Hand-over after the visit: six-axis industrial robot arm

The customer builds loading cells for small machine shops and sells them from a catalogue, with its own control cabinet. It wants an arm to load lathes and mills and to stack light boxes. It expects to take 400 a year. This is a middle-priced product: cost counts, but a stopped cell costs its customers more.

**Work**
- 8 kg at the tool flange, gripper included. Hard starts and stops put 240 N on the flange face, downward or sideways.
- Reach of at least 650 mm from the base axis to the wrist centre.
- At least 250°/s at the three large joints and 360°/s at the three wrist joints.
- Travel each way of at least 150° at the base, 100° at the wrist bend and 300° at the tool.
- Repeatability of ±0.05 mm.

**Fit**
- Floor mounting on the customer's stand: four M10 bolts on a 134 mm square. The base may be 180 mm wide.
- The arm works between machine doors, so no part of it may be wider than 240 mm.
- Two people lift it into place: 40 kg at most.
- Tool face to ISO 9409-1-40-4-M6.
- The cabinet supplies 220 V servo power through one cable with a size 10B hood.
- Two 4 mm air lines and an eight-pole M12 tool connection must be available on the forearm.

**Surroundings and safety**
- Coolant splash, oil mist and chips, IP54. Nothing may hang outside to catch swarf.
- The arm must not drop when power fails, and must know its position when power returns.
- If the control loses its zero, the three large joints must still be held at the end of their travel against full drive torque.
- The customer's fitters repair drives on site with hand tools.

---

**What the load asks of each joint**

I take an upper arm of 345 mm, a forearm of 350 mm with its axis 35 mm above the elbow, and a shoulder 30 mm ahead of the base axis. Reach to the wrist centre is 30 + 345 + √(350² + 35²) = 727 mm. The tool face lies 76 mm further on, so a stretched arm holds its load 772 mm from the shoulder and 427 mm from the elbow.

Holding 80 N level takes 80 × 0.772 = 62 N m at J2, the shoulder. The links add an estimated 52, making 114 N m. J3, the elbow, needs 34 + 13 = 47 N m. With 240 N on the flange, J2 sees 185 + 52 = 237 N m and J3 103 + 13 = 116 N m. A sideways 240 N puts 240 × 0.802 = 192 N m on J1, the base joint.

**Keeping the shoulder between machine doors**

A motor in line with the J2 reducer is the simplest drive. Standing outside the right cheek at 65.5 mm from the middle, a 122 mm motor reaches 187 mm. With 104 mm on the other side the shoulder is 291 mm wide, against 240 allowed. So the motor lies across the turret below the joint and drives by a toothed belt under the right cover. The shoulder is then 211 mm wide over its bracket pad.

J2, J3 and J5 are forks. The reducer sits in the inner link and its output is bolted to the right cheek through a steel hub. On the left, a sealed ball bearing slides on its journal, so the reducer alone locates the link. A one-sided joint saves a cheek, but then the harness needs a hollow reducer or a path outside. Here it passes through hollow left stubs at J2 and J3.

**Reducers without backlash**

One arcminute of play at J1 moves the wrist 727 × 0.00029 = 0.21 mm, four times the repeatability allowed. That rules out ordinary planetary gearheads. All six joints get strain wave units with crossed roller output bearings. The belts sit on the motor side, where their error is divided by the reduction.

| Joint | Motor | Belt | Reducer | Rated / peak | Top speed |
|---|---|---|---|---|---|
| J1 | 400 W | 26:39 | 80 | 110 / 300 N m | 300°/s |
| J2 | 600 W | 20:24 | 100 | 160 / 333 N m | 285°/s |
| J3 | 400 W | 20:20 | 80 | 63 / 137 N m | 410°/s |
| J4 | 100 W | 24:38 | 50 | 16 / 34 N m | 480°/s |
| J5 | 100 W | 24:22 | 100 | 16 / 37 N m | 420°/s |
| J6 | 100 W | 38:38 | 50 | 9 / 23 N m | 720°/s |

J2 turns its reducer's case, so the ratio is 101. Its motor gives 1.91 × 1.2 × 101 × 0.70 = 162 N m. At peak its belt pulls 333 / (101 × 0.75 × 0.0191) = 230 N; a 12 mm belt at 28 N/mm bears 336 N. At 285°/s the motor runs at 5,760 rpm. That is below its 6,500 limit but above its rated 3,000, so top speed is for short moves.

At J4 the flange load tilts the bearing by 240 × 0.336 = 81 N m. With the links it comes to about 105, against an estimated capacity of 124.

**A short wrist**

A J6 motor in line with the tool pushes the flange about 86 mm out, to some 160 mm from J5. Then 240 × 0.16 = 38 N m, above J5's 37 N m peak. It cannot sit further back either: the J5 reducer ends 11.5 mm from the tool's axis, and the motor, 40 mm square, needs 20. Both wrist motors therefore lie in the forearm. J6 is driven by a belt to the J5 axis and a pair of mitre gears in grease. The price is that J6 must be corrected whenever J5 moves.

**Links that are also the enclosure**

The six links and seven covers are sand cast in A356 aluminium, heat treated, milled at the joints and painted. An upper arm milled from solid starts as a 154 × 132 × 462 mm block of 25 kg, while the finished link with its reducer and motor weighs under 10. Die casting cannot form these closed hollows with plain steel cores, and 400 a year is few to carry its tools. Sand cores can. They ask for 1° of draft, 1.5 mm of stock on most machined faces, and nominal walls of 4.5 to 7 mm in the large links.

The covers close on 1 mm NBR gaskets squeezed to 0.8. Hubs, stubs and the tool flange are turned from 42CrMo4. Pulleys are 7075 aluminium, and motor plates are laser-cut steel.

**Leads through turning joints**

Thirteen leads rise through J1, and seven reach the forearm. Saddles and ties grip the bundle on both sides of each joint it passes, so the twist spreads over a known length. J1's 170° over 340 mm is 250° in half a metre. J4's 160° over 208 mm is 385°, the highest, against 450° allowed for the cable. No lead crosses J5 or J6: air and tool signals end in a plate on top of the forearm.

**Stops for a lost zero**

J2 and J3 have a hardened pin running in a groove that ends in polyurethane buffers. J2's pin takes 333 / 0.0475 = 7.0 kN, or 21 MPa over its 16 × 21 mm bearing area. The buffer should bear about 25. J1 has two steel dogs, one on a ring whose eight pegs stand in a rubbery disc. All three meet 1° past the working range.

**Bought parts**

Motors, reducers, belts, bearings, seals and connectors are bought. The 400 and 100 W motors are short-bodied builds, and several reducer outside sizes are estimates. Both need the suppliers' drawings before patterns are made.

**Assembly and repair**

Motors get their plates and pulleys on the bench. The build goes upward: J1 drive, turret, upper arm, elbow, forearm, wrist. Then come the harness, the zeroing gauges and the covers. Slotted motor plates are pulled with a spring balance to tension the belts. The J2 motor slides out sideways with the arm in place. Its brake goes with it, and a slack belt frees a joint too, so the joint is first driven to the forward end of its range: J2 to 110° with the forearm level, J3 to 50° with the upper arm upright. Once the belt is slack, the arm's weight lays the joint on its stop 1° further, where at most 114 and 47 N m press on the buffers, with no more than 7 and 8 MPa. An arm that can't be driven there is hung in a strop before the belt is slackened. The gripper comes off before J4, J5 or J6 is opened. The J1 motor comes out downward, so the arm must leave its stand. The J1 and J4 belts lie round the harness, so its leads must be drawn back to change them.

**Check against the brief**

- 8 kg payload: met on holding torque with its centre on the flange face. J2 works at 71% of its rating and J3 at 75%. With the centre 100 mm further out, J5 comes to 80 × 0.176 = 14 of 16 N m. The mean torque of a loading cycle, the heat of motors shut in the links and the life of reducers, belts and leads are still to be worked out.
- 240 N at the flange: met on drive torque with the arm held still, 192 of 300 N m at J1, 237 of 333 at J2 and 116 of 137 at J3. Accelerating the links takes more, so J3's margin in hard stops is to be tested, as is the strength of the castings. If the load's centre lies 100 mm beyond the flange, 240 N asks 240 × 0.176 = 42 N m of J5, above its 37 peak, and as much of J4 with the wrist bent square, above its 34. J3 and J4's bearing would be over too, at 139 and 129 N m. Such loads need gentler starts or larger reducers, which stays open until the customer says how far out they lie.
- Reach: met, 727 mm against 650.
- Speed: met, 285°/s at the slowest large joint and 420°/s at the slowest wrist joint against 250 and 360, for short moves.
- Travel: met, ±170° at the base, ±120° at the wrist bend and ±360° at the tool, against 150, 100 and 300.
- Repeatability: to be tested.
- Base width: met, 163 of 180 mm. Arm width: met, 211 of 240 mm.
- Mass: met by estimate, 36 of 40 kg with harness and grease, but without J1's wider box. The first arm is to be weighed.
- Stand bolts, supply hood, air and M12 connection: met, with four 11 mm holes on a 134 mm square, a size 10B housing, and two 4 mm air unions and an eight-pole socket on the forearm.
- Tool face: met. The M6 threads, pin hole, 50 mm spigot and 25 mm centring recess follow the standard. The recess goes 6 mm into a flange of 12, so the dowel to J6's reducer stands outside it, on a 30 mm circle. On a 26 mm circle its hole would leave under 0.2 mm of metal below the recess, and a thicker flange would load J5 more.
- IP54: to be tested. No motor, belt or harness runs outside.
- Power failure: met. Every motor has a brake and an absolute encoder with battery backup. J2's brake holds 2 × 1.2 × 101 = 242 N m against 114.
- Held at end of travel: met by calculation at J1 and J2, missed at J3. J1's dogs take 300 / 0.054 = 5.6 kN, or 172 MPa over the 7.2 × 4.5 mm where they meet, and 42CrMo4 yields at 650 or more. If the disc gives way, the pegs meet the heads of the reducer's screws. At J2 and J3 the arm's weight can add 112 and 47 N m to the drive's torque. That brings their buffers to about 28 and 31 MPa, past the 25 they should bear, and both are to be tested. If J2's gives way, an M8 screw in the arm, 82 mm from the axis, meets a lug on the turret some 8° later. It takes 445 / 0.082 = 5.4 kN, or 165 MPa on its 32.8 mm² core, where class 12.9 shears at about 700. J3 has no such second stop, so its pin must bear on 184 / (0.0405 × 25) = 182 mm², now 147. The J4 motor lies close behind the groove, so room has to be found for a thicker pin or one further out. The drives must also be limited to the peaks in the table, as J3's motor could otherwise bring 3 × 1.27 × 81 × 0.75 = 231 N m. A full-speed crash at J1 is another matter: about 112 J and an estimated 23 kN on the dogs, after which the buffer must be renewed and the turret inspected. Whether the dogs and their seat still hold then, and J2's and J3's stops after a like crash, has to be worked out before release. J4, J5 and J6 have only the controller's limits.
- Repair on site: missed for J1, whose motor and belt are reached only with the arm off its stand. The base needs a rear box wider than the 86 mm motor plate, now its own width, and open down to the stand, to let both out once the leads are drawn back. Its size has to be worked out, as has a way to free the belt, since the motor has no room to drop out of it; the box may add weight. The other motors and belts change with hand tools, slowly at J4, and at J2 and J3 only with the joint at its forward stop or the arm in a strop. A reducer comes out only with its joint taken apart, which is to be tried with hand tools.
- Price: not costed. Castings, motors and reducers must first be quoted for 400 a year.

**Open points**

Not yet in the model that follows:

- J3's stop pin and the J1 opening: these hold up release.

Still to be settled:

- Whether the stops of J1, J2 and J3 withstand a full-speed crash: this holds up release too.
- How far beyond the flange the 240 N loads lie, which the customer must say.

design.py (build123d, millimetres) builds the pieces and their assembly, and ends with product, the parts list, where each made piece names the folder of its shop programs. Its other words: bodies: what moves as one, the first standing still; joins: how the copies of a body hold; joints: a tree, each at 0 in the pose drawn; couples: gears, screws, belts and cables; cables: drawn only; order: each copy with the way it comes from, and how far; show: about six seconds of the product at work; stands: false if it is held, hung or bolted down; mounted: what a wall, door or bench holds; carries: the load of its use; yearly: how many are made in a year; spec: the ratings, loads, sizes and flows of such a product; drives: what moves each axis; tools: tool points with their payload. Part 1 of 4:

FILE: design.py
"""Enclosed six-axis handling arm: 8 kg payload, six cast links, strain wave reducers behind toothed belts."""

import functools
import math
from bisect import bisect
from collections import namedtuple
from itertools import accumulate
from types import SimpleNamespace as Sizes

from build123d import *


# Axes. X is forward, +Y the robot's left; belts run on the right, the harness on the left.
BASE_H = 170
J2_X, J2_Z = 30, 310
ARM_L = 345  # J2 to J3
J4_RISE = 35  # J3 to the J4 line
FOREARM_L = 350  # J3 to the wrist centre
FLANGE_X = 76  # wrist centre to the tool face
J3_Z = J2_Z + ARM_L
J4_Z = J3_Z + J4_RISE
J5_X = J2_X + FOREARM_L
LEFT, RIGHT = 1, -1

# Common to all castings and fits
DRAFT = 1
STOCK = 1.5  # on machined faces
GASKET, GASKET_GAP = 1, 0.8  # free and squeezed
PILOT_PLAY = 0.05  # off the diameter of a spigot
JOURNAL_PLAY, END_FLOAT = 0.02, 0.3  # a support bearing slides on its g6 journal, so that the reducer alone locates the link
RUNNING_GAP = 1.2  # between a pulley and its cover
BEARING_GRIP, SMALL_BEARING_GRIP = 0.02, 0.01  # off the diameter of an N7 housing
LEAD = 0.5  # lead-in chamfers
PIN_GRIP = 0.02  # off the diameter of a hole that grips its pin
# What is bolted to a reducer's output is centred by its pilot and clocked by a diamond pin. The pin is pressed into that piece on the bench,
# to the floor of its hole, and slips into the output's H7 hole. It bears on two narrow lands, and gives 0.06 each way along the radius.
DIAMOND = Sizes(shank=4.5, play=0.03, land=1 / 4, flank=30, spare=0.5)  # play: off the head's diameter; land: a share of it; spare: under its tip
ZERO_KEY = (3, 8)  # width and length of the keyways that a gauge lines up to zero J1, J4 and J6
PITCH = {2.5: 0.45, 3: 0.5, 4: 0.7, 5: 0.8, 6: 1, 8: 1.25}
CLEARANCE = {2.5: 2.9, 3: 3.4, 4: 4.5, 5: 5.5, 6: 6.6, 8: 9}
HEAD = {2.5: 4.5, 3: 5.5, 4: 7, 5: 8.5, 6: 10, 8: 13}
COUNTERBORE = {2.5: 5, 3: 6, 4: 8, 5: 9.5, 6: 11}

# Strain wave units; depths count from the output face. Bolt rings are (pitch circle, count, thread), dowels (pitch circle, diameter, length).
# A gear's pitch diameter is 2.54 times its size. J2, J3 and J6 have full-length cups and J5 a flat one. J1 and J4 are hollow hat types,
# whose gears lie inside output bearings that bear 580 and 124 N m of tilt; the payload at 3 g asks 330 and 105.
# They are robot makers' builds round standard gear sets: over the teeth each case is at least as wide as its circular spline, 110, 85, 60 and 50
# for sizes 32, 25, 17 and 14. Their other outside sizes are estimated; teeth, rollers and lip seals are left out
J1_UNIT = Sizes(size=32, ratio=80, type="hat", flange=138, top=21, seat=29, neck=100, proud=8, pilot=110, length=42, output=84, case_bolts=(124, 8, 8), sunk=0, out_bolts=(68, 12, 6), out_depth=14, dowel=(68, 5, 10), recess=(44, 9), shaft=42, bore=28, in_bolts=(36, 4, 3), cord=2, grams=2900)
J2_UNIT = Sizes(size=32, ratio=100, type="high-torque cup", flange=114, top=2, seat=62, neck=0, proud=2, pilot=90, length=68, output=84, case_bolts=(100, 12, 5), sunk=10.5, out_bolts=(54, 10, 6), out_depth=14, dowel=(56, 5, 10), recess=(40, 3), shaft=30, bore=0, in_bolts=(18, 4, 3), cord=2, grams=3300)
J3_UNIT = Sizes(size=25, ratio=80, type="cup", flange=98, top=5, seat=13, neck=84, proud=1.5, pilot=85, length=45, output=66, case_bolts=(92, 16, 3), sunk=0, out_bolts=(41, 8, 5), out_depth=10, dowel=(42, 4, 10), recess=(30, 3), shaft=22, bore=0, in_bolts=(15, 4, 3), cord=1.5, grams=1500)
J4_UNIT = Sizes(size=17, ratio=50, type="hat", flange=80, top=13, seat=27, neck=0, proud=13, pilot=62, length=38, output=60, case_bolts=(73, 12, 3), sunk=3.5, out_bolts=(40, 10, 4), out_depth=9.5, dowel=(50, 4, 10), recess=(28, 3), shaft=30, bore=18, in_bolts=(25, 4, 2.5), cord=1.5, grams=800)
J5_UNIT = Sizes(size=17, ratio=100, type="flat cup", flange=62, top=1, seat=16.5, neck=0, proud=1, pilot=50, length=20.5, output=46, case_bolts=(56, 6, 2.5), sunk=5, out_bolts=(30, 8, 3), out_depth=6.5, dowel=(32, 3, 8), recess=(20, 2), shaft=15, bore=0, in_bolts=(9.5, 3, 2.5), cord=1, grams=380)
J6_UNIT = Sizes(size=14, ratio=50, type="high-torque cup", flange=65, top=3, seat=10, neck=0, proud=3, pilot=50, length=30, output=46, case_bolts=(57, 12, 2.5), sunk=0, out_bolts=(40, 8, 3), out_depth=6.5, dowel=(30, 3, 8), recess=None, shaft=12, bore=0, in_bolts=None, cord=1, grams=430)
J1_FACE = 164  # above the floor
J4_FACE = 90  # ahead of J3
J6_FACE = 64  # ahead of the wrist centre
INPUT_PROUD = 0.5  # a hollow input shaft beyond its case
INPUT_RECESS = 2  # the pulley's pilot in an input shaft

# Servo motors; lengths count from the flange face. Flanges, spigots and shaft diameters are the trade's 60 and 40 frame sizes.
# The 400 and 100 W bodies and all shafts are the short ones that robot makers order, some 15 mm under the usual catalogue lengths
LARGE_MOTOR = Sizes(watts=400, frame=60, relief=12, flange=6, spigot=(50, 3), pcd=70, thread=4, bolts=(45, 135, 225, 315), stator=60, brake=82, length=102, cap=44, shaft=14, key=(5, 2), collar=17, tip=15.5, plate=4, grams=1700)  # key: width, and height over the shaft
J2_MOTOR = Sizes(**vars(LARGE_MOTOR) | dict(watts=600, stator=80, brake=102, length=122, tip=18.5, grams=2100))
SMALL_MOTOR = Sizes(watts=100, frame=40, relief=8.5, flange=5, spigot=(30, 2.5), pcd=46, thread=3, bolts=(135, 315), stator=50, brake=72, length=86, cap=30, shaft=8, key=(3, 1.2), collar=10, tip=12.5, plate=3, grams=520)
SHOULDER_Z = 4.5  # the shaft's shoulder, which the pulley stops on
KEY_CLEAR = 0.2  # over a key in its hub

# Toothed belts and their pulleys. 5GT bears a working pull of 28 N for each mm of width, HTD 3M 11 N.
# At peak torque J1 pulls 168 N of 252, J2 230 of 336, J3 142 of 252, and J4, J5 and J6 56, 50 and 36 of 67.
GT5 = Sizes(name="5GT", pitch=5, offset=0.57, groove=3, depth=2, face=10, belt=9, back=1.5, rim=2.2)
GT5_WIDE = Sizes(**vars(GT5) | dict(face=13, belt=12))
HTD3 = Sizes(name="3M", pitch=3, offset=0.38, groove=2, depth=1.3, face=7, belt=6, back=1.2, rim=1.5)
PULLEY_FLANGE, GROOVE_FLARE = 1, 12
J1_BELT = Sizes(kind=GT5, driver=26, driven=39, length=275, angle=180)  # angle: toward the motor
J2_BELT = Sizes(kind=GT5_WIDE, driver=20, driven=24, length=320, angle=253.5)
J3_BELT = Sizes(kind=GT5, driver=20, driven=20, length=340, angle=263)
J4_BELT = Sizes(kind=HTD3, driver=24, driven=38, length=180, angle=289.7)
J5_BELT = Sizes(kind=HTD3, driver=24, driven=22, length=276, angle=180)
J6_BELT = Sizes(kind=HTD3, driver=38, driven=38, length=459, angle=180)  # straddles the J5 motor's encoder
BELT_TAKE_UP = 1  # each way in the motor plates' slots; belts of these lengths stray by 0.25 of centre distance
BELT_SLACK = 2  # toward the reducer at J1 and J4, whose motors enter a belt that hangs on its driven pulley
J1_MOTOR_Z, J4_MOTOR_X = 105, 38  # flange faces

# Stops of J2 and J3. A hardened pin (diameter, length) in a boss of the left cheek, at a radius and an angle, runs in a groove (width, depth) in the link.
# At the angles in contact it meets a buffer of 70 Shore D polyurethane that fills the groove's end over so many degrees.
# The pins are ground to m6, which leaves them 0.01 to 0.04 tight in their reamed holes, and go in with retaining compound.
J2_STOP = Sizes(r=47.5, angle=293.5, pin=(16, 55), boss=28, groove=(17, 22), wall=4.5, contact=(-76, 111), buffer=44)
J3_STOP = Sizes(r=40.5, angle=308, pin=(14, 36), boss=26, groove=(15, 11.5), wall=3, contact=(-121, 51), buffer=42)
STOP_GAP, BUFFER_PLAY = 0.5, 0.2  # under a stop's moving end; off a buffer's width, for its glue
STUB_FLARE = 6  # of its outer mouth
STUB_FLAT, FLAT_PLAY, FLAT_CORNER, FLAT_SHIFT = 0.5, 1, 6.5, 10  # a stub's flange is cut back to so much over its spigot beside the pin's boss

# Forked joints, from the middle plane: the cheek's inner face, the hub's and the motor plate's seats, the reducer's output face, the link's faced left side.
# A dowel (diameter, angle, length) clocks the hub and shares its torque with the screws.
# At the axis's zero a gauge pin (diameter, angle) passes through the left cheek into the link; a set screw in the stub or cap plugs its hole.
NINE_LESS_ONE, EIGHT_LESS_ONE = [40 * k for k in range(1, 9)], [45 * k for k in range(1, 8)]  # the gap lets belt and harness pass; on the left the stop takes the last one's place
J2_FORK = Sizes(unit=J2_UNIT, belt=J2_BELT, stop=J2_STOP, inner=58.5, web=66.5, motor=65.5, face=55, side=54.5, bore=70, flange=(94, 3), pcd=82, thread=5, bolts=NINE_LESS_ONE, dowel=(6, 180, 12), zero=(4, 140), bearing=(50, 72, 12), bearing_y=54.5, spot=116, passage=42)
J3_FORK = Sizes(unit=J3_UNIT, belt=J3_BELT, stop=J3_STOP, inner=53.5, web=61.5, motor=61.5, face=51.5, side=50.5, bore=54, flange=(76, 4), pcd=66, thread=4, bolts=EIGHT_LESS_ONE, dowel=(5, 0, 12), zero=(4, 157.5), bearing=(45, 58, 7), bearing_y=50.5, spot=106, passage=41)
J5_FORK = Sizes(unit=J5_UNIT, belt=J5_BELT, stop=None, inner=33.5, web=38.5, motor=38.5, face=32, side=32.5, bore=42, flange=(56, 3), pcd=49, thread=3, bolts=[45 * k for k in range(8)], dowel=(3, 157.5, 8), zero=(3, 135), bearing=(25, 37, 7), bearing_y=40.5)

# Base
FOOT, FOOT_T, FOOT_R, FOOT_BLEND = 163, 15, 14, (2.2, 6)
FOOT_PITCH, FOOT_HOLE, FOOT_SPOT = 134, 11, 22  # the spot faces seat ISO 7089 M10 washers
FOOT_PINS = Sizes(d=6, depth=8, at=[(48, -72), (-48, 72)])  # H7, for the stand's dowels
PEDESTAL_D = 158
PEDESTAL_BORE, DECK_T, CHAMBER_D = 148, 12, 146
BOX_X, BOX_W, BOX_H, BOX_R = -120, 86, 151, 4
BOX_WALL, BOX_FRAME, BOX_WINDOW = 5, 11, (66, 125)
J1_SEAL = (130, 150, 7)
WEAR_RING = Sizes(seat=124, grip=0.08, lead=(1.2, 3))  # the seal's track, pressed on the turret's skirt
# Stop of J1. A dog under the turret's front meets a like one at the back of a ring that floats on the reducer's neck.
# The ring's pegs stand in a disc of 95 Shore A polyurethane, between the heads of the reducer's screws, as in a pin coupling.
J1_CONTACT = 171  # each way
J1_DOG = Sizes(r=52, size=(12, 36, 9), height=5, pitch=23, thread=5, boss=(20, 48, 188))  # let into the skirt; boss: width, length and top
STOP_RING = Sizes(outer=140, play=0.6, t=4.5, peg=(12, 8))
J1_BUFFER = Sizes(t=8.5, lobe=20, waist=13, corner=3, grip=0.1)  # grip: off the diameter of its holes
J1_PLATE_BOLTS = [(x, y) for x in (-51, -38) for y in (-37, 37)]
SHELF = (-63.5, -30, 31)  # from x, to x, inner edge
MOTOR_HATCH = (-89, 66)  # rear edge and width of the opening under the J1 motor
BOTTOM_T, BOTTOM_D, BOTTOM_PCD = 2.5, 154, 164
BOTTOM_SUNK = 0.6  # inside the foot's face; thick sheet, zinc and sealant take 0.3 of it
ENCODER_POCKET = (52, 1.7)  # in the bottom plate; it leaves 1.6 under the J1 motor
REAR_T = 4  # one diameter of thread for the connector's screws
REAR_BOLTS = [(y, z) for y in (-38, 38) for z in (10, 54, 98, 142)]
ZERO_BLOCK, ZERO_SEAT, ZERO_SCREW = (10, 12, 10), 78.5, -2
J1_KEY_R = 85  # floor of the zero keyways in the block and the turret's nub
BLANK_ANGLE, BLANK_Z = -100, 126  # a blind accessory thread in the pedestal

# Fittings on the connector plate, as (y, z)
CONNECTOR = Sizes(at=(11, 58), flange=(43, 93, 4), holes=(32, 83), body=(36, 66, 27), cutout=(35, 65))  # size 10B bulkhead housing
AIR_INLETS = [(-22, 24), (-22, 42)]
SIGNAL_INLET, EARTH_AT = (-22, 64), (-22, 84)
EARTH_LUG = Sizes(t=0.8, reach=8, height=7)
BOARD, BOARD_Z, BOARD_HOLES, STANDOFF_H = (62, 44, 1.6), 115, [(y, z) for y in (-26, 26) for z in (-8, 17)], 8
PLUG_H = 4.5  # the board's sockets
CELL_HOLDER, HOLDER_PITCH = (0, 11.3), 16.95  # on the board
ENCODER_PLUGS, TRUNK_PLUG = [(x, y) for y in (-17, -9.5) for x in (-14, 0, 14)], (0, -2)  # on the board

# Skins. A row is: place along the link, the two edges in depth, half the width, fullness in depth and across (2 is an ellipse), tilt.
TURRET_ROWS = [(168, -79, 79, 78.7, 2, 2, 0), (176, -79, 79.3, 81.5, 2, 2, 0), (188, -78, 80.5, 87.5, 2.05, 2.05, 0), (205, -75, 82.5, 94, 2.2, 2.3, 1), (230, -67, 86, 99.5, 2.9, 3.6, 3), (260, -54, 91.5, 103, 4.4, 7.5, 6), (285, -44.5, 95.5, 103.7, 5.6, 12, 9), (J2_Z, J2_X - 67, J2_X + 67, 104, 6, 14, 10)]
ARM_ROWS = [(0, -65.5, 65.5, 56, 12, 13), (15, -65.7, 63.7, 56, 12, 13), (45, -66.5, 57.5, 56, 11, 12), (83, -67, 50.5, 56, 10, 11), (118, -67, 44, 56, 10, 10), (157, -67, 38, 56, 10, 10), (195, -66.5, 35, 56, 10, 10), (235, -65.5, 35.5, 56, 10, 10), (280, -58, 38, 56, 10, 10)]
ELBOW_ROWS = [(-56, -37, 38, 44.5, 4, 4), (-40, -43, 52.5, 48.8, 4.2, 4.2), (-20, -46, 65, 50, 4.2, 4.2), (5, -46, 75, 50.3, 3.8, 3.8), (30, -42, 80, 50, 3.2, 3.2), (52, -28, 81.8, 48.8, 2.5, 2.5), (68, -12.5, 82, 47, 2, 2), (75, -11, 81, 46, 2, 2), (82, -7, 77, 42, 2, 2)]
CAP_ROWS = [(-67, -21, 21, 32, 3.2, 3.2), (-62, -30.5, 31, 40, 3.6, 3.6), (-56, -37, 38, 44.5, 4, 4), (-51.5, -39, 42.5, 46, 4.1, 4.1)]
CAP_ROOM_ROWS = [(-63.5, -19, 19, 30, 3.2, 3.2), (-58, -28.5, 29, 38, 3.6, 3.6), (-50, -35.5, 39, 42.3, 4.1, 4.1)]
FOREARM_ROWS = [(75, -43, 43, 43, 2, 2), (90, -42.5, 42.5, 45.5, 2.2, 2.2), (120, -41, 41, 52.5, 3, 3.2), (160, -40, 40, 55.5, 3.9, 4.4), (220, -40, 40, 56, 4.5, 5.5), (288, -39.5, 39.5, 56, 4.5, 6.5), (330, -37.8, 37.8, 56, 5, 8), (FOREARM_L, -37.5, 37.5, 56, 5, 8)]
WRIST_ROWS = [(0, -35.5, 35.5, 34, 12, 12), (10, -35.3, 35.3, 34, 9, 9), (25, -34, 34, 34, 4, 4), (42, -32.7, 32.7, 32.8, 2.2, 2.2), (50, -32.5, 32.5, 32.4, 2, 2), (57, -32.5, 32.5, 32.4, 2, 2)]  # as cast; its sides are faced

# Turret
TURRET_WALL, TURRET_FLOOR_T, SKIRT_DEPTH = 6, 7, 2.5
TURRET_GAP = 1
SHOULDER_COVER = Sizes(seam=73, wall=4, stock=3.5, seat=8, thread=4, screw=16, boss=13, foot=(171.5, 178), screws=[(30, 368), (88, 316), (74, 247), (38, 203), (-36, 203), (-45, 255), (-27, 321)])  # foot: its lower edge, and its hollow's
FLOOR = Sizes(top=240.7, flat=52, slope=33, t=1, front=59, rear=-56, opening=(-42, 44), screws=[(52, 0), (-49, -30), (-49, 30)], corner=8)
J2_WINDOW = Sizes(play=0.4, corner=6.5)  # the J2 motor slides out through it, under the floor cover and with the arm in place
J2_PLATE_BOLTS = [(-37, 12), (-37, 28), (43, 15), (43, 39)]  # from the motor's axis
TURRET_SPOT = 15  # under the heads of the J1 output screws
HARNESS_WAY = (34, 24)  # width and length of the slot in the floor
HARNESS_RAMP = [(0, 167), (50, 167), (66, 178.5), (66, 186), (0, 186)]  # (y, z), on to the left cheek
TURRET_PAD = Sizes(size=(28, 10), z=181, face=88, pitch=16)  # on both shoulder covers
STOP_TRACK = (73, 95, 137)  # inner radius, first and last angle from upright
STOP_LUGS = Sizes(y=62.5, tip=86, angles=(STOP_TRACK[2], -101))  # at the track's end and behind the right cheek
J2_SADDLE = (8, 243)

# Upper arm, from J2
ARM_WALL = 7
POD = Sizes(top_r=52, low=(-15, 224), low_r=49, face=91, edge=16, flare=[(46, 0, 42), (54, 0.25, 28), (62, 0.5, 14), (70, 0.75, 4.5), (79.5, 1, 0)])  # flare: y, inset, drop
ELBOW_COVER = Sizes(seam=78, wall=4, stock=STOCK, seat=4, thread=4, screw=12, boss=12, screws=[(-2, 389), (44, 349), (32, 279), (26, 212), (-16, 183), (-56, 215), (-54, 283), (-44, 350)])
FORK_FLOOR = [(-85, 248), (-14, 272), (60, 250)]
FORK_CORNER = 10
STOP_SCREWS, STOP_SEAT_Y = [(-18.5, 80), (18.5, 80)], 57
SHIELD = Sizes(foot=(36.3, 172), lean=2.5, r=220, half=47)  # a swelling on the front, up to the fork; foot: its lowest point
J2_WALL = 10  # behind the reducer's seat
J3_PLATE_BOLTS = [(-28, 37), (28, 37), (-36, 6), (36, 6)]  # from the motor's axis
J3_SADDLE = (-10, 243)

# Elbow housing, from J3
ELBOW_WALL = 5
ELBOW_BARREL, ELBOW_HALF, ELBOW_FRONT = 106, 52, 78
ELBOW_CAP = Sizes(seam=-53, stock=STOCK, seat=4, thread=3, screw=10, boss=9, screws=[(-20, -31), (-12, 35), (20, -31), (12, 35)])
J4_PLATE_BOLTS = [(25.5, 16), (33, 11)]  # up and to the left of the motor's axis
J4_EAR = 38  # the plate's top over the motor's axis; the rear opening is eased to pass it
J3_LEFT_WALL = 41  # inside of the bearing's shoulder
ELBOW_PAD = Sizes(x=48, size=(14, 30), top=82.5, pitch=18)
ELBOW_PAD_THREAD, ELBOW_PAD_BOSS = 6, (10, 11)  # depth of its threads; diameter and depth of the bosses that keep them blind
J4_PAD = Sizes(length=8, width=10, top=46.5, key=44)  # on both sides of the J4 seam, for its zero keyways; top and key count from the axis
ELBOW_PLUG, CHIN_PLUG, CHIN_ANGLE = (59, 45), (56, -23), -48

# Forearm, from J3 along the J4 line
FOREARM_WALL, ROOT_WALL, WEB_START, SLOT_WALL = 4.5, 10, 147, 9
CLAMP_RING = Sizes(outer=49, bore=22, t=3, spot=50)  # under the J4 output screws; its seat is spot faced through the sealing cap's hole
FOREARM_ROOT, SLOT_END, SLOT_R = 79, 278, 16
FOREARM_COVER = Sizes(seam=44, wall=3.5, stock=STOCK, seat=4, thread=3, screw=10, boss=9, edge=(158, 0, 45), screws=[(121, 0), *((x, s * z) for x, z in ((160, 28), (224, 31.5), (289, 32), (348, 31.5)) for s in (1, -1)), (382, 0)])
WRIST_PLATE_BOLTS = [(x, z) for x in (-6, 12) for z in (-25.5, 25.5)]
SEALING_CAP, SEALING_MOUTH = (52, 7), 55
PORT = Sizes(x=238, size=(56, 46, 3), corner=5, top=40, window=(36, 38), screws=[(-22, -17), (22, 17)], air=[(-9, -9), (7, -9)], socket=(0, 11))
SOCKET_FLAT, SOCKET_NUT = 5.3, (19, 2.5)  # the flat keeps the tool socket from turning when its cap comes off

# Wrist, from its centre
WRIST_WALL = 5
MITRE = Sizes(module=1, teeth=20, back=20, width=4.5, hub=16, bore=6, key=(2, 0.8), key_z=(11, 19), screw_z=16, backlash=0.1)
GEAR_WAY = Sizes(d=23, depth=34)  # milled from the nose; it passes the J6 mitre gear, and leaves the J5 O-ring its bore
SHIM = (6, 12, 0.5)  # DIN 988, behind each mitre gear; chosen from 0.2 to 0.8 to set the backlash
BEVEL_KEY_Z = (41.3, 49.3)  # under the bevel pulley
CARRIER = Sizes(nose=24, seat=26, flange=40, pcd=33, bolts=[45 + 90 * k for k in range(4)], bearing=(8, 16, 5), inner=21.5, outer=36)
CAP_BOLTS = [90 * k for k in range(4)]
TOOL_FLANGE = Sizes(d=50, pcd=40, thread=6, pin=6, recess=(25, 6), skirt=2)  # threads, pin hole, spigot and H7 recess (diameter, depth) of ISO 9409-1-40-4-M6
J6_KEY_R = (24, 31)  # floors of the zero keyways under the tool flange and the wrist's nose

# Harness
J1_TUBE = Sizes(unit=J1_UNIT, outer=27, bore=24, length=64, nose=None)
J4_TUBE = Sizes(unit=J4_UNIT, outer=17, bore=14, length=52, nose=(20, 13), play=0.3)
J3_LINER = Sizes(wall=1.2, grip=0.06, lip=1)  # lines the J3 stub and its flared mouth
# Widths of the bundle, which is 10.6 high, by its number of leads; seven lie round, and a pair side by side
BUNDLE_H, BUNDLE_W, ROUND_BUNDLE = 10.6, {13: 18.3, 11: 15.2, 9: 13.2}, 11.3
TIE = Sizes(width=3.6, t=1, lug=(16, 8, 4))  # round the leads and a cast lug
# A saddle squeezes the liner that is wrapped round the bundle from 4 to 2.5. The liner's free opening is smaller than the leads' own sections:
# 116 against 138 mm2 beside J1, 93 against 111 in the turret and 78 against 91 in the arm, so it presses however they nest.
SADDLE = Sizes(t=1.5, strip=15, bend=1.5, reach=10, foot=5, pad=3, liner=4, squeezed=2.5)  # reach: from its inside to a screw
CLAMP = Sizes(at=(0, 45, 92), boss=12)  # the seat of the saddle beside J1, on a bracket under the deck
POWER_D, J2_POWER_D, ENCODER_D, HOSE_D = 4, 5, 3, 4

X, Y, Z = Vector(1, 0, 0), Vector(0, 1, 0), Vector(0, 0, 1)
FLIP = Rot(180, 0, 0)
Holes = namedtuple("Holes", "kind d depth seats")  # a seat's z points out of the metal
ABOVE, BELOW = (Align.CENTER, Align.CENTER, Align.MIN), (Align.CENTER, Align.CENTER, Align.MAX)


def sin(angle):
    return math.sin(math.radians(angle))


def cos(angle):
    return math.cos(math.radians(angle))


def tan(angle):
    return math.tan(math.radians(angle))


def facing(at, normal, x_dir):
    return Plane(at, x_dir=x_dir, z_dir=normal).location


def flank(way, y, x=0, z=0, angle=0):
    """A place on the left or right of a link, looking outward; its x points along angle, as seen from the right."""
    return facing((x, way * y, z), (0, way, 0), (cos(angle), 0, sin(angle)))


def aimed(at, yaw, pitch, roll=0):
    """A place whose x points yaw degrees left of forward, and pitch upward."""
    return Pos(*at) * Rot(0, 0, yaw) * Rot(0, -pitch, 0) * Rot(roll, 0, 0)


def ring(place, pcd, angles, z=0):
    return [place * Rot(0, 0, a) * Pos(pcd / 2, 0, z) for a in angles]


def bolt_ring(place, bolts, z=0):
    pcd, count, _ = bolts
    return ring(place, pcd, [360 * (k + 0.5) / count for k in range(count)], z)


def raised(seats, z):
    return [seat * Pos(0, 0, z) for seat in seats]


def both_sides(half):
    return [*half, *((-x, y) for x, y in reversed(half))]


def pitch_radius(kind, teeth):
    return teeth * kind.pitch / (2 * math.pi)


def tip_radius(kind, teeth):
    return pitch_radius(kind, teeth) - kind.offset


def centres(belt):
    """The centre distance that a stock belt gives."""
    small, large = pitch_radius(belt.kind, belt.driver), pitch_radius(belt.kind, belt.driven)
    straight = belt.length - math.pi * (small + large)
    return (straight + math.sqrt(straight**2 - 8 * (large - small) ** 2)) / 4


def motor_at(belt, u=0, v=0):
    return u + centres(belt) * cos(belt.angle), v + centres(belt) * sin(belt.angle)


# Each link's origin, and the drives in their links' coordinates
TURRET, ARM, ELBOW, FOREARM, WRIST = Location(), Pos(J2_X, 0, J2_Z), Pos(J2_X, 0, J3_Z), Pos(J2_X, 0, J4_Z), Pos(J5_X, 0, J4_Z)
J1_AT = Pos(0, 0, J1_FACE)
J4_AT = facing((J4_FACE, 0, J4_RISE), (1, 0, 0), (0, 1, 0))
J6_AT = facing((J6_FACE, 0, 0), (1, 0, 0), (0, 1, 0))
J1_MOTOR_XY, J2_MOTOR_XZ, J3_MOTOR_XZ = motor_at(J1_BELT), motor_at(J2_BELT, J2_X, J2_Z), motor_at(J3_BELT, 0, ARM_L)
J4_MOTOR_YZ, J5_MOTOR_XZ, J6_MOTOR_XZ = motor_at(J4_BELT, 0, J4_RISE), motor_at(J5_BELT, FOREARM_L), motor_at(J6_BELT, FOREARM_L)
J4_MOTOR_AT = facing((J4_MOTOR_X, *J4_MOTOR_YZ), (1, 0, 0), (0, 0, 1))
DECK_Z = J1_FACE - J1_UNIT.seat
SHELF_Z = J1_MOTOR_Z + LARGE_MOTOR.plate
TURRET_FLOOR_Z = J1_FACE + TURRET_FLOOR_T

# Each link's cable tie: its place, with x along the leads and z toward its lug, and the width and height of what it holds
TIES = {
    "turret": (aimed((38, 45, 183), 180, -10, -90), (J2_POWER_D, J2_POWER_D + ENCODER_D)),
    "upper arm": (aimed((-15, 32, 158), 270, 90), (BUNDLE_W[11], BUNDLE_H)),
    "elbow": (aimed((-3, 34, 42), 343, -28), (BUNDLE_H, BUNDLE_W[9])),
    "forearm": (aimed((140, 0, 20.6), 0, 0), (ROUND_BUNDLE, ROUND_BUNDLE)),
}


def fork_place(fork, way, y, x=0, z=0):
    return flank(way, y, x, z, fork.belt.angle)


def drive_place(fork):
    return fork_place(fork, RIGHT, fork.face)


# Shapes that several pieces use


def even(rows, step):
    """Rows at even steps, on curves that pass through the given ones and never overshoot them."""
    rates = [[(v - u) / (b[0] - a[0]) for u, v in zip(a, b)] for a, b in zip(rows, rows[1:])]
    slopes = [rates[0], *([2 * p * q / (p + q) if p * q > 0 else 0 for p, q in zip(a, b)] for a, b in zip(rates, rates[1:])), rates[-1]]
    first, last = rows[0][0], rows[-1][0]
    count, out = max(round((last - first) / step), 5), []
    for i in range(count + 1):
        s = first + (last - first) * i / count
        k = min(bisect([r[0] for r in rows], s) - 1, len(rows) - 2)
        h = rows[k + 1][0] - rows[k][0]
        t = (s - rows[k][0]) / h
        out.append([(1 + 2 * t) * (1 - t) ** 2 * a + t * (1 - t) ** 2 * h * p + t * t * (3 - 2 * t) * b + t * t * (t - 1) * h * q for a, b, p, q in zip(rows[k], rows[k + 1], slopes[k], slopes[k + 1])])
    return out


def quarter(centre, deep, wide, n, m):
    """A quarter of a section; it leans in from the parting plane by the draft."""
    lean = deep.normalized() * tan(DRAFT * min(2 * (m - 2), 1))
    shares = [(cos(k * 0.45) ** (2 / n) if k < 200 else 0, sin(k * 0.45) ** (2 / m)) for k in range(201)]
    fine = [centre + (deep - lean * (wide.length * v)) * u + wide * v for u, v in shares]
    run = [0, *accumulate((b - a).length for a, b in zip(fine, fine[1:]))]
    spots = [(bisect(run, s := run[-1] * k / 10) - 1, s) for k in range(1, 10)]
    points = [fine[0], *(fine[i] + (fine[i + 1] - fine[i]) * ((s - run[i]) / (run[i + 1] - run[i])) for i, s in spots), fine[-1]]
    ways = [way.normalized() * (run[-1] / 10) for way in (wide.normalized() - lean, -deep)]
    return Edge.make_spline(points, ways, parameters=list(range(11)), scale=False)


def limb(rows, step, wall=0, upright=False, barrel=None):
    """A smooth body along X (Z if upright), less its wall. The row numbered barrel is turned about Y to close that end."""
    rows, wires, ends = even([(*r, 0)[:7] for r in rows], step), [], []
    for k, (s, *outline, n, m, tilt) in enumerate(rows):
        before, after = rows[max(k - 1, 0)], rows[min(k + 1, len(rows) - 1)]
        low, high, half_width = (v + way * wall * math.hypot(1, (after[i] - before[i]) / (after[0] - before[0])) for i, (v, way) in enumerate(zip(outline, (1, -1, -1)), 1))
        middle, half = (low + high) / 2, (high - low) / 2
        centre, deep = (Vector(middle, 0, s), Vector(cos(tilt), 0, -sin(tilt)) * half) if upright else (Vector(s, 0, middle), Vector(0, 0, half))
        edges = [quarter(centre, deep * i, Vector(0, half_width * j, 0), n, m) for i, j in ((1, 1), (-1, 1), (-1, -1), (1, -1))]
        wires.append(Wire(edges))
        if barrel is not None and k == barrel % len(rows):
            half_section = Face(Wire([edges[0], edges[3], Edge.make_line(edges[0] @ 1, edges[3] @ 1)]))
            ends.append(Solid.revolve(half_section, 180, Axis(centre, (0, (1 if barrel else -1) * (-1 if upright else 1), 0))))
    body = Solid.make_loft(wires)
    return body.fuse(*ends) if ends else body


def prism(sketch, y0, y1, taper=0):
    """A side view, drawn as (x, z), carried from y0 to y1."""
    with BuildPart() as body:
        extrude(Plane.XZ.offset(-y0) * sketch, amount=abs(y1 - y0), dir=(0, y1 - y0, 0), taper=taper)
    return body.part


def rod(place, d, z0, z1):
    return place * Solid.make_cylinder(d / 2, abs(z1 - z0), Plane.XY.offset(min(z0, z1)))


def block(x0, x1, y0, y1, z0, z1):
    return Solid.make_box(abs(x1 - x0), abs(y1 - y0), abs(z1 - z0), Plane((min(x0, x1), min(y0, y1), min(z0, z1))))


def rounded(u0, u1, v0, v1, radius):
    with BuildSketch() as sketch:
        with Locations(((u0 + u1) / 2, (v0 + v1) / 2)):
            RectangleRounded(u1 - u0, v1 - v0, radius)
    return sketch.sketch


def broken(corners):
    """A turned section from corners (r, z) and (r, z, chamfer)."""
    points = []
    for before, (r, z, *size), after in zip(corners[-1:] + corners[:-1], corners, corners[1:] + corners[:1]):
        for u, v, *_ in (before, after) if size else ():
            share = size[0] / math.dist((u, v), (r, z))
            points.append((r + (u - r) * share, z + (v - z) * share))
        if not size:
            points.append((r, z))
    return points


def turned(corners):
    with BuildPart() as body:
        with BuildSketch(Plane.XZ):
            Polygon(*broken(corners), align=None)
        revolve(axis=Axis.Z)
    return body.part


def seat_bore(place, d, depth):
    """A bore with a lead-in, from a place on a machined face."""
    return place * turned([(0, -depth), (d / 2, -depth), (d / 2, -LEAD), (d / 2 + LEAD, 0), (d / 2 + LEAD, 1), (0, 1)])


def end_draft(place):
    """What draft takes from a flat face that lies along the pull. The place's z points out of the face and its x along the pull."""
    with BuildPart() as waste:
        with BuildSketch(Plane.XZ):
            Polygon((0, 0), (120, -120 * tan(DRAFT)), (120, 60), (-120, 60), (-120, -120 * tan(DRAFT)), align=None)
        extrude(amount=150, both=True)
    return place * waste.part


def tap_drill(d):
    return round((d - PITCH.get(d, 1)) * 20) / 20


def pilot_drill(holes):
    return tap_drill(holes.d) if holes.kind.startswith("tap") else round((holes.d - 0.2) * 20) / 20 if holes.kind.startswith("ream") else holes.d


def drill_depth(holes):
    return holes.depth + (2 * PITCH[holes.d] if holes.kind == "tap" else 1 if holes.kind == "ream blind" else 0)


def drill(*tables):
    """Cuts tables of holes from the part being built. A counterbore rises from its seat, the others sink into it."""
    cutters = []
    for holes in tables:
        r, depth = holes.d / 2, holes.depth
        if holes.kind in ("tap", "ream blind"):
            core, bottom = pilot_drill(holes) / 2, drill_depth(holes)
            section = [(0, 0), (r, 0), (r, -depth), (core, -depth), (core, -bottom), (0, -bottom - core / tan(70))]
        elif holes.kind == "counterbore":
            section = [(0, 0), (r, 0), (r, depth), (0, depth)]
        elif holes.kind == "countersink":
            section = [(0, 1), (r, 1), (r, 0), (0, -r)]
        else:
            section = [(0, 0), (r, 0), (r, -depth), (0, -depth)]
        cutter = turned(section).solid()
        cutters += [seat * cutter for seat in holes.seats]
    add(cutters, mode=Mode.SUBTRACT)


def plate(outline, thickness, *tables):
    with BuildPart() as part:
        extrude(outline, amount=thickness, dir=(0, 0, 1))
        if tables:
            drill(*tables)
    return part.part


def cut(*bodies):
    add(list(bodies), mode=Mode.SUBTRACT)


def zero_key(place, depth=ZERO_KEY[1]):
    """A keyway sunk into a face; it opens along the place's x, and its round end touches the origin."""
    width = ZERO_KEY[0]
    with BuildPart() as waste:
        with BuildSketch():
            SlotCenterPoint((width / 2 + 3, 0), (width / 2, 0), width)
        extrude(amount=-depth)
    return place * waste.part


def tie_lug(place, bundle):
    """A finger along the leads, on a stem from the wall over them."""
    (length, width, t), low = TIE.lug, bundle[1] / 2
    half = min(width, bundle[0]) / 2
    return [place * block(-10, length - 10, -half, half, low, low + t), place * block(-10, -5, -half, half, low, low + 25)]


def keyseat(key, d, z0, z1):
    """A parallel key with round ends, on the +x side of a shaft along Z."""
    width, out = key
    with BuildPart() as part:
        with BuildSketch(Plane.YZ.offset(d / 2 + out)):
            with Locations((0, (z0 + z1) / 2)):
                SlotOverall(z1 - z0, width, rotation=90)
        extrude(amount=-width)
    return part.part


def output_dowel(place, unit):
    """The blind hole, in what is bolted to a reducer's output, that grips its diamond pin."""
    pcd, d, _ = unit.dowel
    return Holes("ream blind", d - PIN_GRIP, DIAMOND.shank, [place * Pos(pcd / 2, 0) * FLIP])


# Features of the forked joints


def cheek_seats(fork, way, x, z, bolts=None):
    return ring(fork_place(fork, way, fork.web, x, z), fork.pcd, bolts or fork.bolts)


def stub_bolts(fork):
    """The last of the ring gives way to the flat, and its neighbour moves off it."""
    return [*fork.bolts[:-2], fork.bolts[-2] - FLAT_SHIFT]


def cheek_holes(fork, way, x, z, bolts=None):
    return Holes("tap through", fork.thread, fork.web - fork.inner + 0.5, cheek_seats(fork, way, x, z, bolts))


def dowel_hole(fork, x, z):
    d, angle, _ = fork.dowel
    return Holes("ream", d - PIN_GRIP, fork.web - fork.inner + 0.5, cheek_seats(fork, RIGHT, x, z, [angle]))


def cheek_zero(fork, x, z):
    d, angle = fork.zero
    return Holes("ream", d, fork.web - fork.inner + 0.5, cheek_seats(fork, LEFT, x, z, [angle]))


def link_zero(fork):
    d, angle = fork.zero
    return Holes("ream blind", d, 5, ring(fork_place(fork, LEFT, fork.side), fork.pcd, [angle]))


def flat_place(fork):
    """The flat of a stub's flange, in the stub's coordinates; its x points at the stop pin."""
    return Rot(0, 0, fork.belt.angle - fork.stop.angle) * Pos(fork.bore / 2 + STUB_FLAT, 0)


def stub_spot(fork):
    with BuildSketch() as spot:
        Circle(fork.flange[0] / 2 + 0.3)
        with Locations(flat_place(fork) * Pos(FLAT_PLAY, 0)):
            Rectangle(fork.bore, 2 * fork.bore, align=(Align.MIN, Align.CENTER), mode=Mode.SUBTRACT)
        fillet([corner for corner in spot.vertices() if (flat_place(fork).inverse() * corner).X > 0], FLAT_CORNER)
    return spot.sketch


def cheek_bore(fork, way, x, z):
    """The hub's or the stub's bore, and the spot face for its flange."""
    place = fork_place(fork, way, fork.web, x, z)
    spot = place * plate(stub_spot(fork), 30) if fork.stop and way == LEFT else rod(place, fork.flange[0] + 0.6, 0, 30)
    return [seat_bore(place, fork.bore, fork.web - fork.inner + 0.5), spot]


def stop_seat(fork, x=0, z=0):
    """The stop pin's outer end."""
    stop = fork.stop
    return flank(LEFT, fork.side - stop.groove[1] + STOP_GAP + stop.pin[1], x + stop.r * cos(stop.angle), z + stop.r * sin(stop.angle))


def stop_hole(fork, x, z):
    seat = stop_seat(fork, x, z)
    return Holes("ream", fork.stop.pin[0] - PIN_GRIP, seat.position.Y - fork.inner + 0.5, [seat])


def stop_groove(stop, grow=0):
    """As (x, z) round the link's axis."""
    first, last = stop.contact
    with BuildSketch() as groove:
        with BuildLine(mode=Mode.PRIVATE):
            track = CenterArc((0, 0), stop.r, stop.angle + first - stop.buffer, last - first + 2 * stop.buffer)
        SlotArc(track, stop.groove[0] + 2 * grow)
    return groove.sketch


def groove_boss(fork, grow):
    return prism(stop_groove(fork.stop, grow), fork.side - fork.stop.groove[1] - fork.stop.wall, fork.inner)


def groove_room(fork):
    return prism(stop_groove(fork.stop), fork.side - fork.stop.groove[1], fork.inner)


def buffer_blank(stop, grow=0):
    with BuildSketch() as blank:
        with BuildLine(mode=Mode.PRIVATE):
            track = CenterArc((0, 0), stop.r, 0, stop.buffer)
        SlotArc(track, stop.groove[0] - BUFFER_PLAY + grow)
    return blank.sketch


def buffer_outline(stop):
    """Round the link's axis; its hollow end takes the pin on +x."""
    d = stop.pin[0]
    with BuildSketch() as outline:
        add(buffer_blank(stop))
        with Locations((stop.r, 0)):
            Circle(d / 2, mode=Mode.SUBTRACT)
            Rectangle(2 * d, 2 * d / 3, mode=Mode.SUBTRACT)
            Rectangle(2 * d, d, align=(Align.CENTER, Align.MAX), mode=Mode.SUBTRACT)
    return outline.sketch


def buffer_height(stop):
    return stop.groove[1] - STOP_GAP


def make_j2_buffer():
    return plate(buffer_outline(J2_STOP), buffer_height(J2_STOP))


def make_j3_buffer():
    return plate(buffer_outline(J3_STOP), buffer_height(J3_STOP))


def buffer_places(fork):
    """On the groove's floor; the second is turned over."""
    stop, floor = fork.stop, fork.side - fork.stop.groove[1]
    first, last = (flank(LEFT, floor, angle=stop.angle + angle) for angle in stop.contact)
    return [first, last * Pos(0, 0, buffer_height(stop)) * FLIP]


def case_seats(place, unit):
    return bolt_ring(place, unit.case_bolts, -unit.seat)


def case_holes(place, unit):
    return Holes("tap through", unit.case_bolts[2], unit.length - unit.seat + 0.5, case_seats(place, unit))


def unit_bore(place, unit):
    """Room for a reducer's flange, and the bore that centres it."""
    return [rod(place, unit.flange + 0.6, -unit.seat, 6), seat_bore(place * Pos(0, 0, -unit.seat), unit.pilot, unit.length - unit.seat + 0.5)]


def unit_core(place, unit, beyond=4):
    return [rod(place, unit.flange - 2 * STOCK, STOCK - unit.seat, 20), rod(place, unit.pilot - 2 * STOCK, -unit.length - beyond, 0)]


def bearing_bore(fork):
    _, outer, width = fork.bearing
    place = flank(LEFT, fork.bearing_y)
    return [rod(place, fork.spot, 0, 5), seat_bore(place, outer - BEARING_GRIP, width)]


def bearing_core(fork):
    return rod(flank(LEFT, fork.bearing_y), fork.bearing[1] - 5, -fork.bearing[2] - 10, 20)


def saddle_place(fork, at):
    return flank(LEFT, fork.web + STOCK + SADDLE.pad, *at)


def saddle_room(count):
    """Width and height inside the saddle for a bundle of so many leads."""
    return BUNDLE_W[count] + 2 * SADDLE.squeezed, BUNDLE_H + 2 * SADDLE.squeezed


def saddle_seats(place, count, z=0):
    return ring(place, saddle_room(count)[0] + 2 * SADDLE.reach, (0, 180), z)


def saddle_pad(place, count, depth=SADDLE.pad + 1):
    half = saddle_room(count)[0] / 2 + SADDLE.reach + SADDLE.foot + 1
    return place * block(-half, half, -SADDLE.strip / 2 - 1, SADDLE.strip / 2 + 1, -depth, 0)


def saddle_holes(place, count):
    return Holes("tap", 4, 8, saddle_seats(place, count))


def plate_seats(way, y, motor, bolts):
    return [flank(way, y, motor[0] + x, motor[1] + z) for x, z in bolts]


# Features of the side covers


def cover_seats(cover, way, above=0):
    return [flank(way, cover.seam + above, x, z) for x, z in cover.screws]


def rim_holes(cover, way):
    return Holes("tap", cover.thread, cover.screw - cover.seat + 2 * PITCH[cover.thread], cover_seats(cover, way, -GASKET_GAP))


def cover_holes(cover, seats):
    return [Holes("counterbore", COUNTERBORE[cover.thread], 24, seats), Holes("drill", CLEARANCE[cover.thread], cover.seat + STOCK, seats)]


def cover_bosses(cover, seats, height=30):
    return [seat * Solid.make_cone(cover.boss / 2, cover.boss / 2 + height * tan(2), height, Plane.XY.offset(-4)) for seat in seats]


def pad(way, y0, y1, x, z, size=(24, 10)):
    """A raised pad for a cable bracket."""
    with BuildSketch() as outline:
        with Locations((x, z)):
            SlotOverall(size[0] + 2 * (y1 - y0) * tan(10), size[1] + 2 * (y1 - y0) * tan(10))
    return prism(outline.sketch, way * y0, way * y1, 10)


def pad_holes(way, y, x, z, thread=4, pitch=14, depth=3.5):
    return Holes("tap", thread, depth, [flank(way, y, x + s * pitch / 2, z) for s in (-1, 1)])


def pulley_relief(way, fork, belt, at):
    """Milled room in a cover for a motor's pulley, wherever the belt is tensioned."""
    kind = belt.kind
    d = math.ceil(2 * (tip_radius(kind, belt.driver) + kind.rim + BELT_TAKE_UP + 0.5))
    return Holes("counterbore", d, 2.5, [flank(way, fork.motor + SHOULDER_Z + kind.face + PULLEY_FLANGE + RUNNING_GAP, *at) * FLIP])


def finished_cover(body, room, cover, seats, *pads):
    with BuildPart() as part:
        add(body)
        cut(room)
        split(bisect_by=Plane(seats[0]), keep=Keep.TOP)
        drill(*cover_holes(cover, raised(seats, cover.seat)), *pads)
    return part.part


def gasket(cover, normal):
    """Cut to the rim of its cover."""
    rim = cover.faces().filter_by(Plane(origin=(0, 0, 0), z_dir=normal)).sort_by(Axis((0, 0, 0), normal))[0]
    with BuildPart() as part:
        extrude(rim, amount=GASKET, dir=-Vector(normal))
    return part.part


# Base


def rear_place(y=0, z=0, x=BOX_X):
    return facing((x, y, z), (-1, 0, 0), (0, -1, 0))


def bottom_outline(grow=0):
    with BuildSketch() as outline:
        Circle(BOTTOM_D / 2 + grow)
        for angle in (45, 135):
            SlotCenterToCenter(BOTTOM_PCD, 11 + 2 * grow, rotation=angle)
        add(rounded(MOTOR_HATCH[0] - 3 - grow, 0, -MOTOR_HATCH[1] / 2 - 3 - grow, MOTOR_HATCH[1] / 2 + 3 + grow, 6 + grow))
    return outline.sketch


BLANK_SEAT = Rot(0, 0, BLANK_ANGLE) * facing((PEDESTAL_D / 2, 0, BLANK_Z), (1, 0, 0), (0, 1, 0))
ZERO_AT = facing((ZERO_SEAT, 0, BASE_H - ZERO_BLOCK[1] / 2 - 1), (1, 0, 0), (0, 1, 0))
BOTTOM_Z = BOTTOM_SUNK + BOTTOM_T
CLAMP_AT = facing(CLAMP.at, -Z, -Y)
BASE_HOLES = Sizes(
    foot=Holes("drill", FOOT_HOLE, FOOT_T + 1, ring(Rot(180, 0, 0), FOOT_PITCH * math.sqrt(2), (45, 135, 225, 315))),
    bottom=Holes("tap", 3, 6.5, ring(Rot(180, 0, 0), BOTTOM_PCD, (45, 135, 225, 315), -BOTTOM_Z)),
    shelf=Holes("tap", 5, 9.3, [Location((x, y, SHELF_Z), (180, 0, 0)) for x, y in J1_PLATE_BOLTS]),
    clamp=saddle_holes(CLAMP_AT, 13),
    deck=Holes("tap", J1_UNIT.case_bolts[2], DECK_T + 2.5, case_seats(J1_AT, J1_UNIT)),
    rear=Holes("tap", 4, 7.5, [rear_place(y, z) for y, z in REAR_BOLTS]),
    spot_faces=Holes("counterbore", FOOT_SPOT, 3, ring(Location(), FOOT_PITCH * math.sqrt(2), (45, 135, 225, 315), FOOT_T - 1.5)),
    pins=Holes("ream blind", FOOT_PINS.d, FOOT_PINS.depth, [Pos(*at) * FLIP for at in FOOT_PINS.at]),
    blank=Holes("tap", 4, 6, [BLANK_SEAT]),
    zero=Holes("tap through", 2.5, 6, [ZERO_AT * Pos(0, ZERO_SCREW, 0)]),
)


def base_body():
    """Parted on its middle plane, so the foot and the box lean away from there."""
    half, lean, stock = FOOT / 2, FOOT / 4 * tan(DRAFT), 2 * STOCK
    with BuildPart() as body:
        with BuildSketch(Plane.XY.offset(-stock)) as foot:
            Polygon(*both_sides([(half - lean, -half), (half + lean, 0), (half - lean, half)]), align=None)
            fillet([corner for corner in foot.vertices() if abs(corner.Y) > 1], FOOT_R)
        extrude(amount=FOOT_T + 2 * stock)
        cut(end_draft(facing((0, 0, FOOT_T + lean), Z, Y)))
        with BuildSketch(Plane.XZ.rotated((0, 0, 180))):
            radius, top, (out, up) = PEDESTAL_D / 2, BASE_H + stock, FOOT_BLEND
            with BuildLine():
                blend = TangentArc((radius, FOOT_T - 1 + up), (radius + out, FOOT_T - 1), tangent=(0, -1))
                Polyline(blend @ 1, (0, FOOT_T - 1), (0, top), (radius, top), blend @ 0)
            make_face()
        revolve(axis=Axis.Z)
        with BuildSketch(Plane.YZ.offset(BOX_X - stock)) as box:
            Polygon((BOX_W / 2, -stock), (BOX_W / 2, BOX_H), (0, BOX_H + BOX_W / 2 * tan(DRAFT)), (-BOX_W / 2, BOX_H), (-BOX_W / 2, -stock), align=None)
            fillet(box.vertices().group_by(Axis.Y)[-2], BOX_R)
        extrude(amount=80)
    return body.part

def base_room():
    inner, deck = BOX_W / 2 - BOX_WALL, DECK_Z - DECK_T
    with BuildPart() as room:
        add(turned([(0, -10), (PEDESTAL_BORE / 2, -10), (PEDESTAL_BORE / 2, deck, 3), (J1_UNIT.pilot / 2 - STOCK, deck), (J1_UNIT.pilot / 2 - STOCK, DECK_Z + STOCK), (CHAMBER_D / 2 - STOCK, DECK_Z + STOCK), (CHAMBER_D / 2 - STOCK, BASE_H + 10), (0, BASE_H + 10)]))
        extrude(Plane.YZ.offset(BOX_X + BOX_FRAME) * rounded(-inner, inner, BOX_WALL + 1, deck - 1, 3), amount=55)
        extrude(Plane.YZ.offset(BOX_X + BOX_FRAME) * rounded(-inner, inner, deck - 20, BOX_H - BOX_WALL, 3), amount=-BOX_X - BOX_FRAME - PEDESTAL_D / 2 - 1)
        extrude(Plane.XY.offset(-10) * rounded(MOTOR_HATCH[0], -40, -MOTOR_HATCH[1] / 2, MOTOR_HATCH[1] / 2, 4), amount=20)
        extrude(Plane.YZ.offset(BOX_X - 10) * rounded(-BOX_WINDOW[0] / 2, BOX_WINDOW[0] / 2, (BOX_H - BOX_WINDOW[1]) / 2, (BOX_H + BOX_WINDOW[1]) / 2, 3), amount=25)
        cut(*(block(SHELF[0], SHELF[1], way * SHELF[2], way * 80, SHELF_Z - STOCK, deck + 1) for way in (LEFT, RIGHT)))
        cut(saddle_pad(CLAMP_AT, 13, CLAMP.boss), CLAMP_AT * block(-40, -10, -SADDLE.strip / 2 - 1, SADDLE.strip / 2 + 1, CLAMP.at[2] - deck - 1, 0))
    return room.part


def shelf_face(way):
    return rounded(SHELF[0], SHELF[1] + 9, *sorted((way * (SHELF[2] - 10), way * 44)), 10.5)


def make_base():
    with BuildPart() as part:
        add(base_body())
        add(block(BOX_X, 100, -100, 100, 0, BASE_H), mode=Mode.INTERSECT)
        cut(base_room())
        cut(rod(J1_AT, CHAMBER_D, -J1_UNIT.seat, 10), seat_bore(Pos(0, 0, BASE_H), J1_SEAL[1], J1_SEAL[2]), seat_bore(Pos(0, 0, DECK_Z), J1_UNIT.pilot, J1_UNIT.length - J1_UNIT.seat + 0.5))
        extrude(bottom_outline(0.5), amount=BOTTOM_Z, mode=Mode.SUBTRACT)
        for way in (LEFT, RIGHT):
            extrude(Plane.XY.offset(SHELF_Z) * shelf_face(way), amount=-STOCK - 1, mode=Mode.SUBTRACT)
        cut(ZERO_AT * block(-10, 10, -ZERO_BLOCK[1] / 2, 10, 0, 5))
        drill(*vars(BASE_HOLES).values())
    return part.part


# Stop of J1

DOG_ANGLE = 180 - J1_CONTACT  # the width of each dog
J1_BUFFER_AT = J1_AT * Pos(0, 0, -J1_UNIT.top)
STOP_RING_AT = J1_BUFFER_AT * Pos(0, 0, J1_BUFFER.t)
J1_DOG_AT = J1_AT * Pos(J1_DOG.r, 0, -SKIRT_DEPTH) * FLIP
STOP_PEGS = bolt_ring(Rot(0, 0, -180 / J1_UNIT.case_bolts[1]), J1_UNIT.case_bolts)
J1_BUFFER_HOLES = [Holes("drill", d - J1_BUFFER.grip, J1_BUFFER.t + 0.5, raised(seats, J1_BUFFER.t)) for d, seats in ((STOP_RING.peg[0], STOP_PEGS), (HEAD[J1_UNIT.case_bolts[2]], bolt_ring(Location(), J1_UNIT.case_bolts)))]
J1_DOG_SEATS = [Pos(0, s * J1_DOG.pitch / 2, -J1_DOG.thread - 0.5) for s in (-1, 1)]
J1_DOG_HOLES = [Holes("counterbore", COUNTERBORE[J1_DOG.thread], J1_DOG.thread + 0.5, J1_DOG_SEATS), Holes("drill", CLEARANCE[J1_DOG.thread], J1_DOG.size[2] - J1_DOG.thread, J1_DOG_SEATS)]


def dog_outline(inner, outer):
    """Along +x; its flanks point at the axis, so that two dogs meet flat."""
    with BuildSketch() as outline:
        Polygon(*((r, s * r * tan(DOG_ANGLE / 2)) for r, s in ((inner, -1), (outer, -1), (outer, 1), (inner, 1))), align=None)
    return outline.sketch


def dog_foot(play=0):
    with BuildSketch() as foot:
        SlotOverall(J1_DOG.size[1] - play, J1_DOG.size[0] - play, rotation=90)
    return foot.sketch


def dog_tooth():
    half = J1_DOG.size[0] / 2 - 0.5
    return Pos(-J1_DOG.r, 0) * dog_outline(J1_DOG.r - half, J1_DOG.r + half)


def make_j1_stop_dog():
    with BuildPart() as part:
        extrude(dog_foot(PILOT_PLAY), amount=J1_DOG.size[2], dir=-Z)
        extrude(dog_tooth(), amount=J1_DOG.height, dir=Z)
        drill(*J1_DOG_HOLES)
    return part.part


def stop_ring_section(low=0, high=STOP_RING.t):
    bore, rim = (J1_UNIT.neck + STOP_RING.play) / 2, STOP_RING.outer / 2
    return [(bore, low), (rim, low), (rim, high), (bore, high)]


def make_j1_stop_ring():
    with BuildPart() as part:
        add(turned(stop_ring_section(0, STOP_RING.t + J1_DOG.height)))
        with BuildSketch(Plane.XY.offset(STOP_RING.t)):
            Circle(STOP_RING.outer)
            add(dog_outline(J1_UNIT.neck / 4, STOP_RING.outer), rotation=180, mode=Mode.SUBTRACT)
        extrude(amount=J1_DOG.height, mode=Mode.SUBTRACT)
        d, length = STOP_RING.peg
        add([seat * turned([(0, -length), (d / 2, -length, LEAD), (d / 2, 0), (0, 0)]) for seat in STOP_PEGS])
    return part.part


def j1_buffer_outline():
    """Waisted between its holes, which gives it room to bulge."""
    pcd, count, _ = J1_UNIT.case_bolts
    with BuildSketch() as outline:
        Circle((pcd + J1_BUFFER.waist) / 2)
        Circle((pcd - J1_BUFFER.waist) / 2, mode=Mode.SUBTRACT)
        with PolarLocations(pcd / 2, 2 * count, rotate=True):
            Circle(J1_BUFFER.lobe / 2)
        fillet([corner for corner in outline.vertices() if abs(abs(math.hypot(corner.X, corner.Y) - pcd / 2) - J1_BUFFER.waist / 2) < 0.01], J1_BUFFER.corner)
    return outline.sketch


def make_j1_buffer():
    return plate(j1_buffer_outline(), J1_BUFFER.t, *J1_BUFFER_HOLES)


# Turret


def floor_height(x, above=0):
    """The seat of the floor cover, and surfaces parallel to it."""
    beyond = abs(x - J2_MOTOR_XZ[0]) - FLOOR.flat / 2
    return min(FLOOR.top + above, FLOOR.top - beyond * tan(FLOOR.slope) + above / cos(FLOOR.slope))


def over_floor(x0, x1, above):
    knees = [J2_MOTOR_XZ[0] + s * (FLOOR.flat / 2 + above * tan(FLOOR.slope / 2)) for s in (-1, 1)]
    with BuildSketch() as view:
        Polygon(*((x, floor_height(x, above)) for x in (x0, *knees, x1)), (x1, J2_Z + 90), (x0, J2_Z + 90), align=None)
    return view.sketch


def floor_seat(x, y, above=0):
    lean = math.copysign(FLOOR.slope, x)
    return Location((x, y, floor_height(x)), (0, lean, 0)) * Pos(0, 0, above)


def stop_track(grow=0):
    radius, first, last = STOP_TRACK
    with BuildSketch() as sector:
        Polygon((J2_X, J2_Z), *((J2_X + 130 * sin(a), J2_Z + 130 * cos(a)) for a in (first - grow, last + grow)), align=None)
        with Locations((J2_X, J2_Z)):
            Circle(radius - grow, mode=Mode.SUBTRACT)
    return sector.sketch


def stop_lug(angle):
    """On the right cheek. The pattern carries it from the parting plane; the fork's core leaves only its outer end."""
    radial, lean = Vector(sin(angle), 0, cos(angle)), STOP_LUGS.y * tan(DRAFT)
    face = facing(Vector(J2_X, 0, J2_Z) + radial * STOP_LUGS.tip, radial.cross(Y) * math.copysign(1, angle), radial)
    corners = [(face * Pos(r, 0, t)).position for r, t in ((-23, lean), (lean, lean), (lean, -8), (-11, -26), (-23, -26))]
    with BuildSketch() as outline:
        Polygon(*((p.X, p.Z) for p in corners), align=None)
    return prism(outline.sketch, 0, RIGHT * (J2_FORK.web + 3), DRAFT)


def stop_boss():
    """It stands over the left rim, under the cover."""
    seat = stop_seat(J2_FORK, J2_X, J2_Z)
    height = seat.position.Y - J2_FORK.inner
    return seat * Solid.make_cone(J2_STOP.boss / 2 + height * tan(2 * DRAFT), J2_STOP.boss / 2, height, Plane.XY.offset(-height))


def j2_plate_face():
    """Room for the motor plate, and for tensioning the belt."""
    with BuildSketch() as face:
        with Locations(J2_MOTOR_XZ):
            Polygon((-44.5, 2), (50.5, 2), (50.5, 48.5), (-37, 48.5), (-44.5, 36), align=None)
        fillet(face.vertices(), 6.5)
    return face.sketch


def j2_window(stock=0):
    (x, z), half = J2_MOTOR_XZ, J2_MOTOR.frame / 2 + J2_WINDOW.play - stock
    return rounded(x - half, x + half, z - half - BELT_TAKE_UP, z + half + BELT_TAKE_UP, J2_WINDOW.corner)


TURRET_SADDLE_AT = saddle_place(J2_FORK, J2_SADDLE)
J1_KEY_AT = Pos(J1_KEY_R, 0, BASE_H + TURRET_GAP) * FLIP
J1_OUTPUT_SEATS = [seat for seat in bolt_ring(J1_AT, J1_UNIT.out_bolts) if not (abs(seat.position.X) < HARNESS_WAY[0] / 2 and seat.position.Y > 0)]
TURRET_HOLES = Sizes(
    output=Holes("drill", CLEARANCE[6], TURRET_FLOOR_T + 1, [seat * Rot(180, 0, 0) for seat in J1_OUTPUT_SEATS]),
    spot_faces=Holes("counterbore", TURRET_SPOT, STOCK + 0.5, raised(J1_OUTPUT_SEATS, TURRET_FLOOR_T)),
    output_dowel=output_dowel(J1_AT, J1_UNIT),
    dog=Holes("tap", J1_DOG.thread, 9.5, [J1_DOG_AT * Pos(0, seat.position.Y, -J1_DOG.size[2]) for seat in J1_DOG_SEATS]),
    stop=stop_hole(J2_FORK, J2_X, J2_Z),
    dowel=dowel_hole(J2_FORK, J2_X, J2_Z),
    zero=cheek_zero(J2_FORK, J2_X, J2_Z),
    floor=Holes("tap through", 3, TURRET_WALL + 1, [floor_seat(x, y) for x, y in FLOOR.screws]),
    right=[rim_holes(SHOULDER_COVER, RIGHT), cheek_holes(J2_FORK, RIGHT, J2_X, J2_Z), Holes("tap through", 5, 9.5, plate_seats(RIGHT, J2_FORK.motor, J2_MOTOR_XZ, J2_PLATE_BOLTS))],
    left=[rim_holes(SHOULDER_COVER, LEFT), cheek_holes(J2_FORK, LEFT, J2_X, J2_Z, stub_bolts(J2_FORK)), saddle_holes(TURRET_SADDLE_AT, 11)],
)


@functools.cache
def turret_skin(wall=0):
    return limb(TURRET_ROWS, 9, wall, upright=True, barrel=-1)


def between_rims(stock=0):
    rim = SHOULDER_COVER.seam - GASKET_GAP + stock
    return block(-120, 130, -rim, rim, 140, 400)
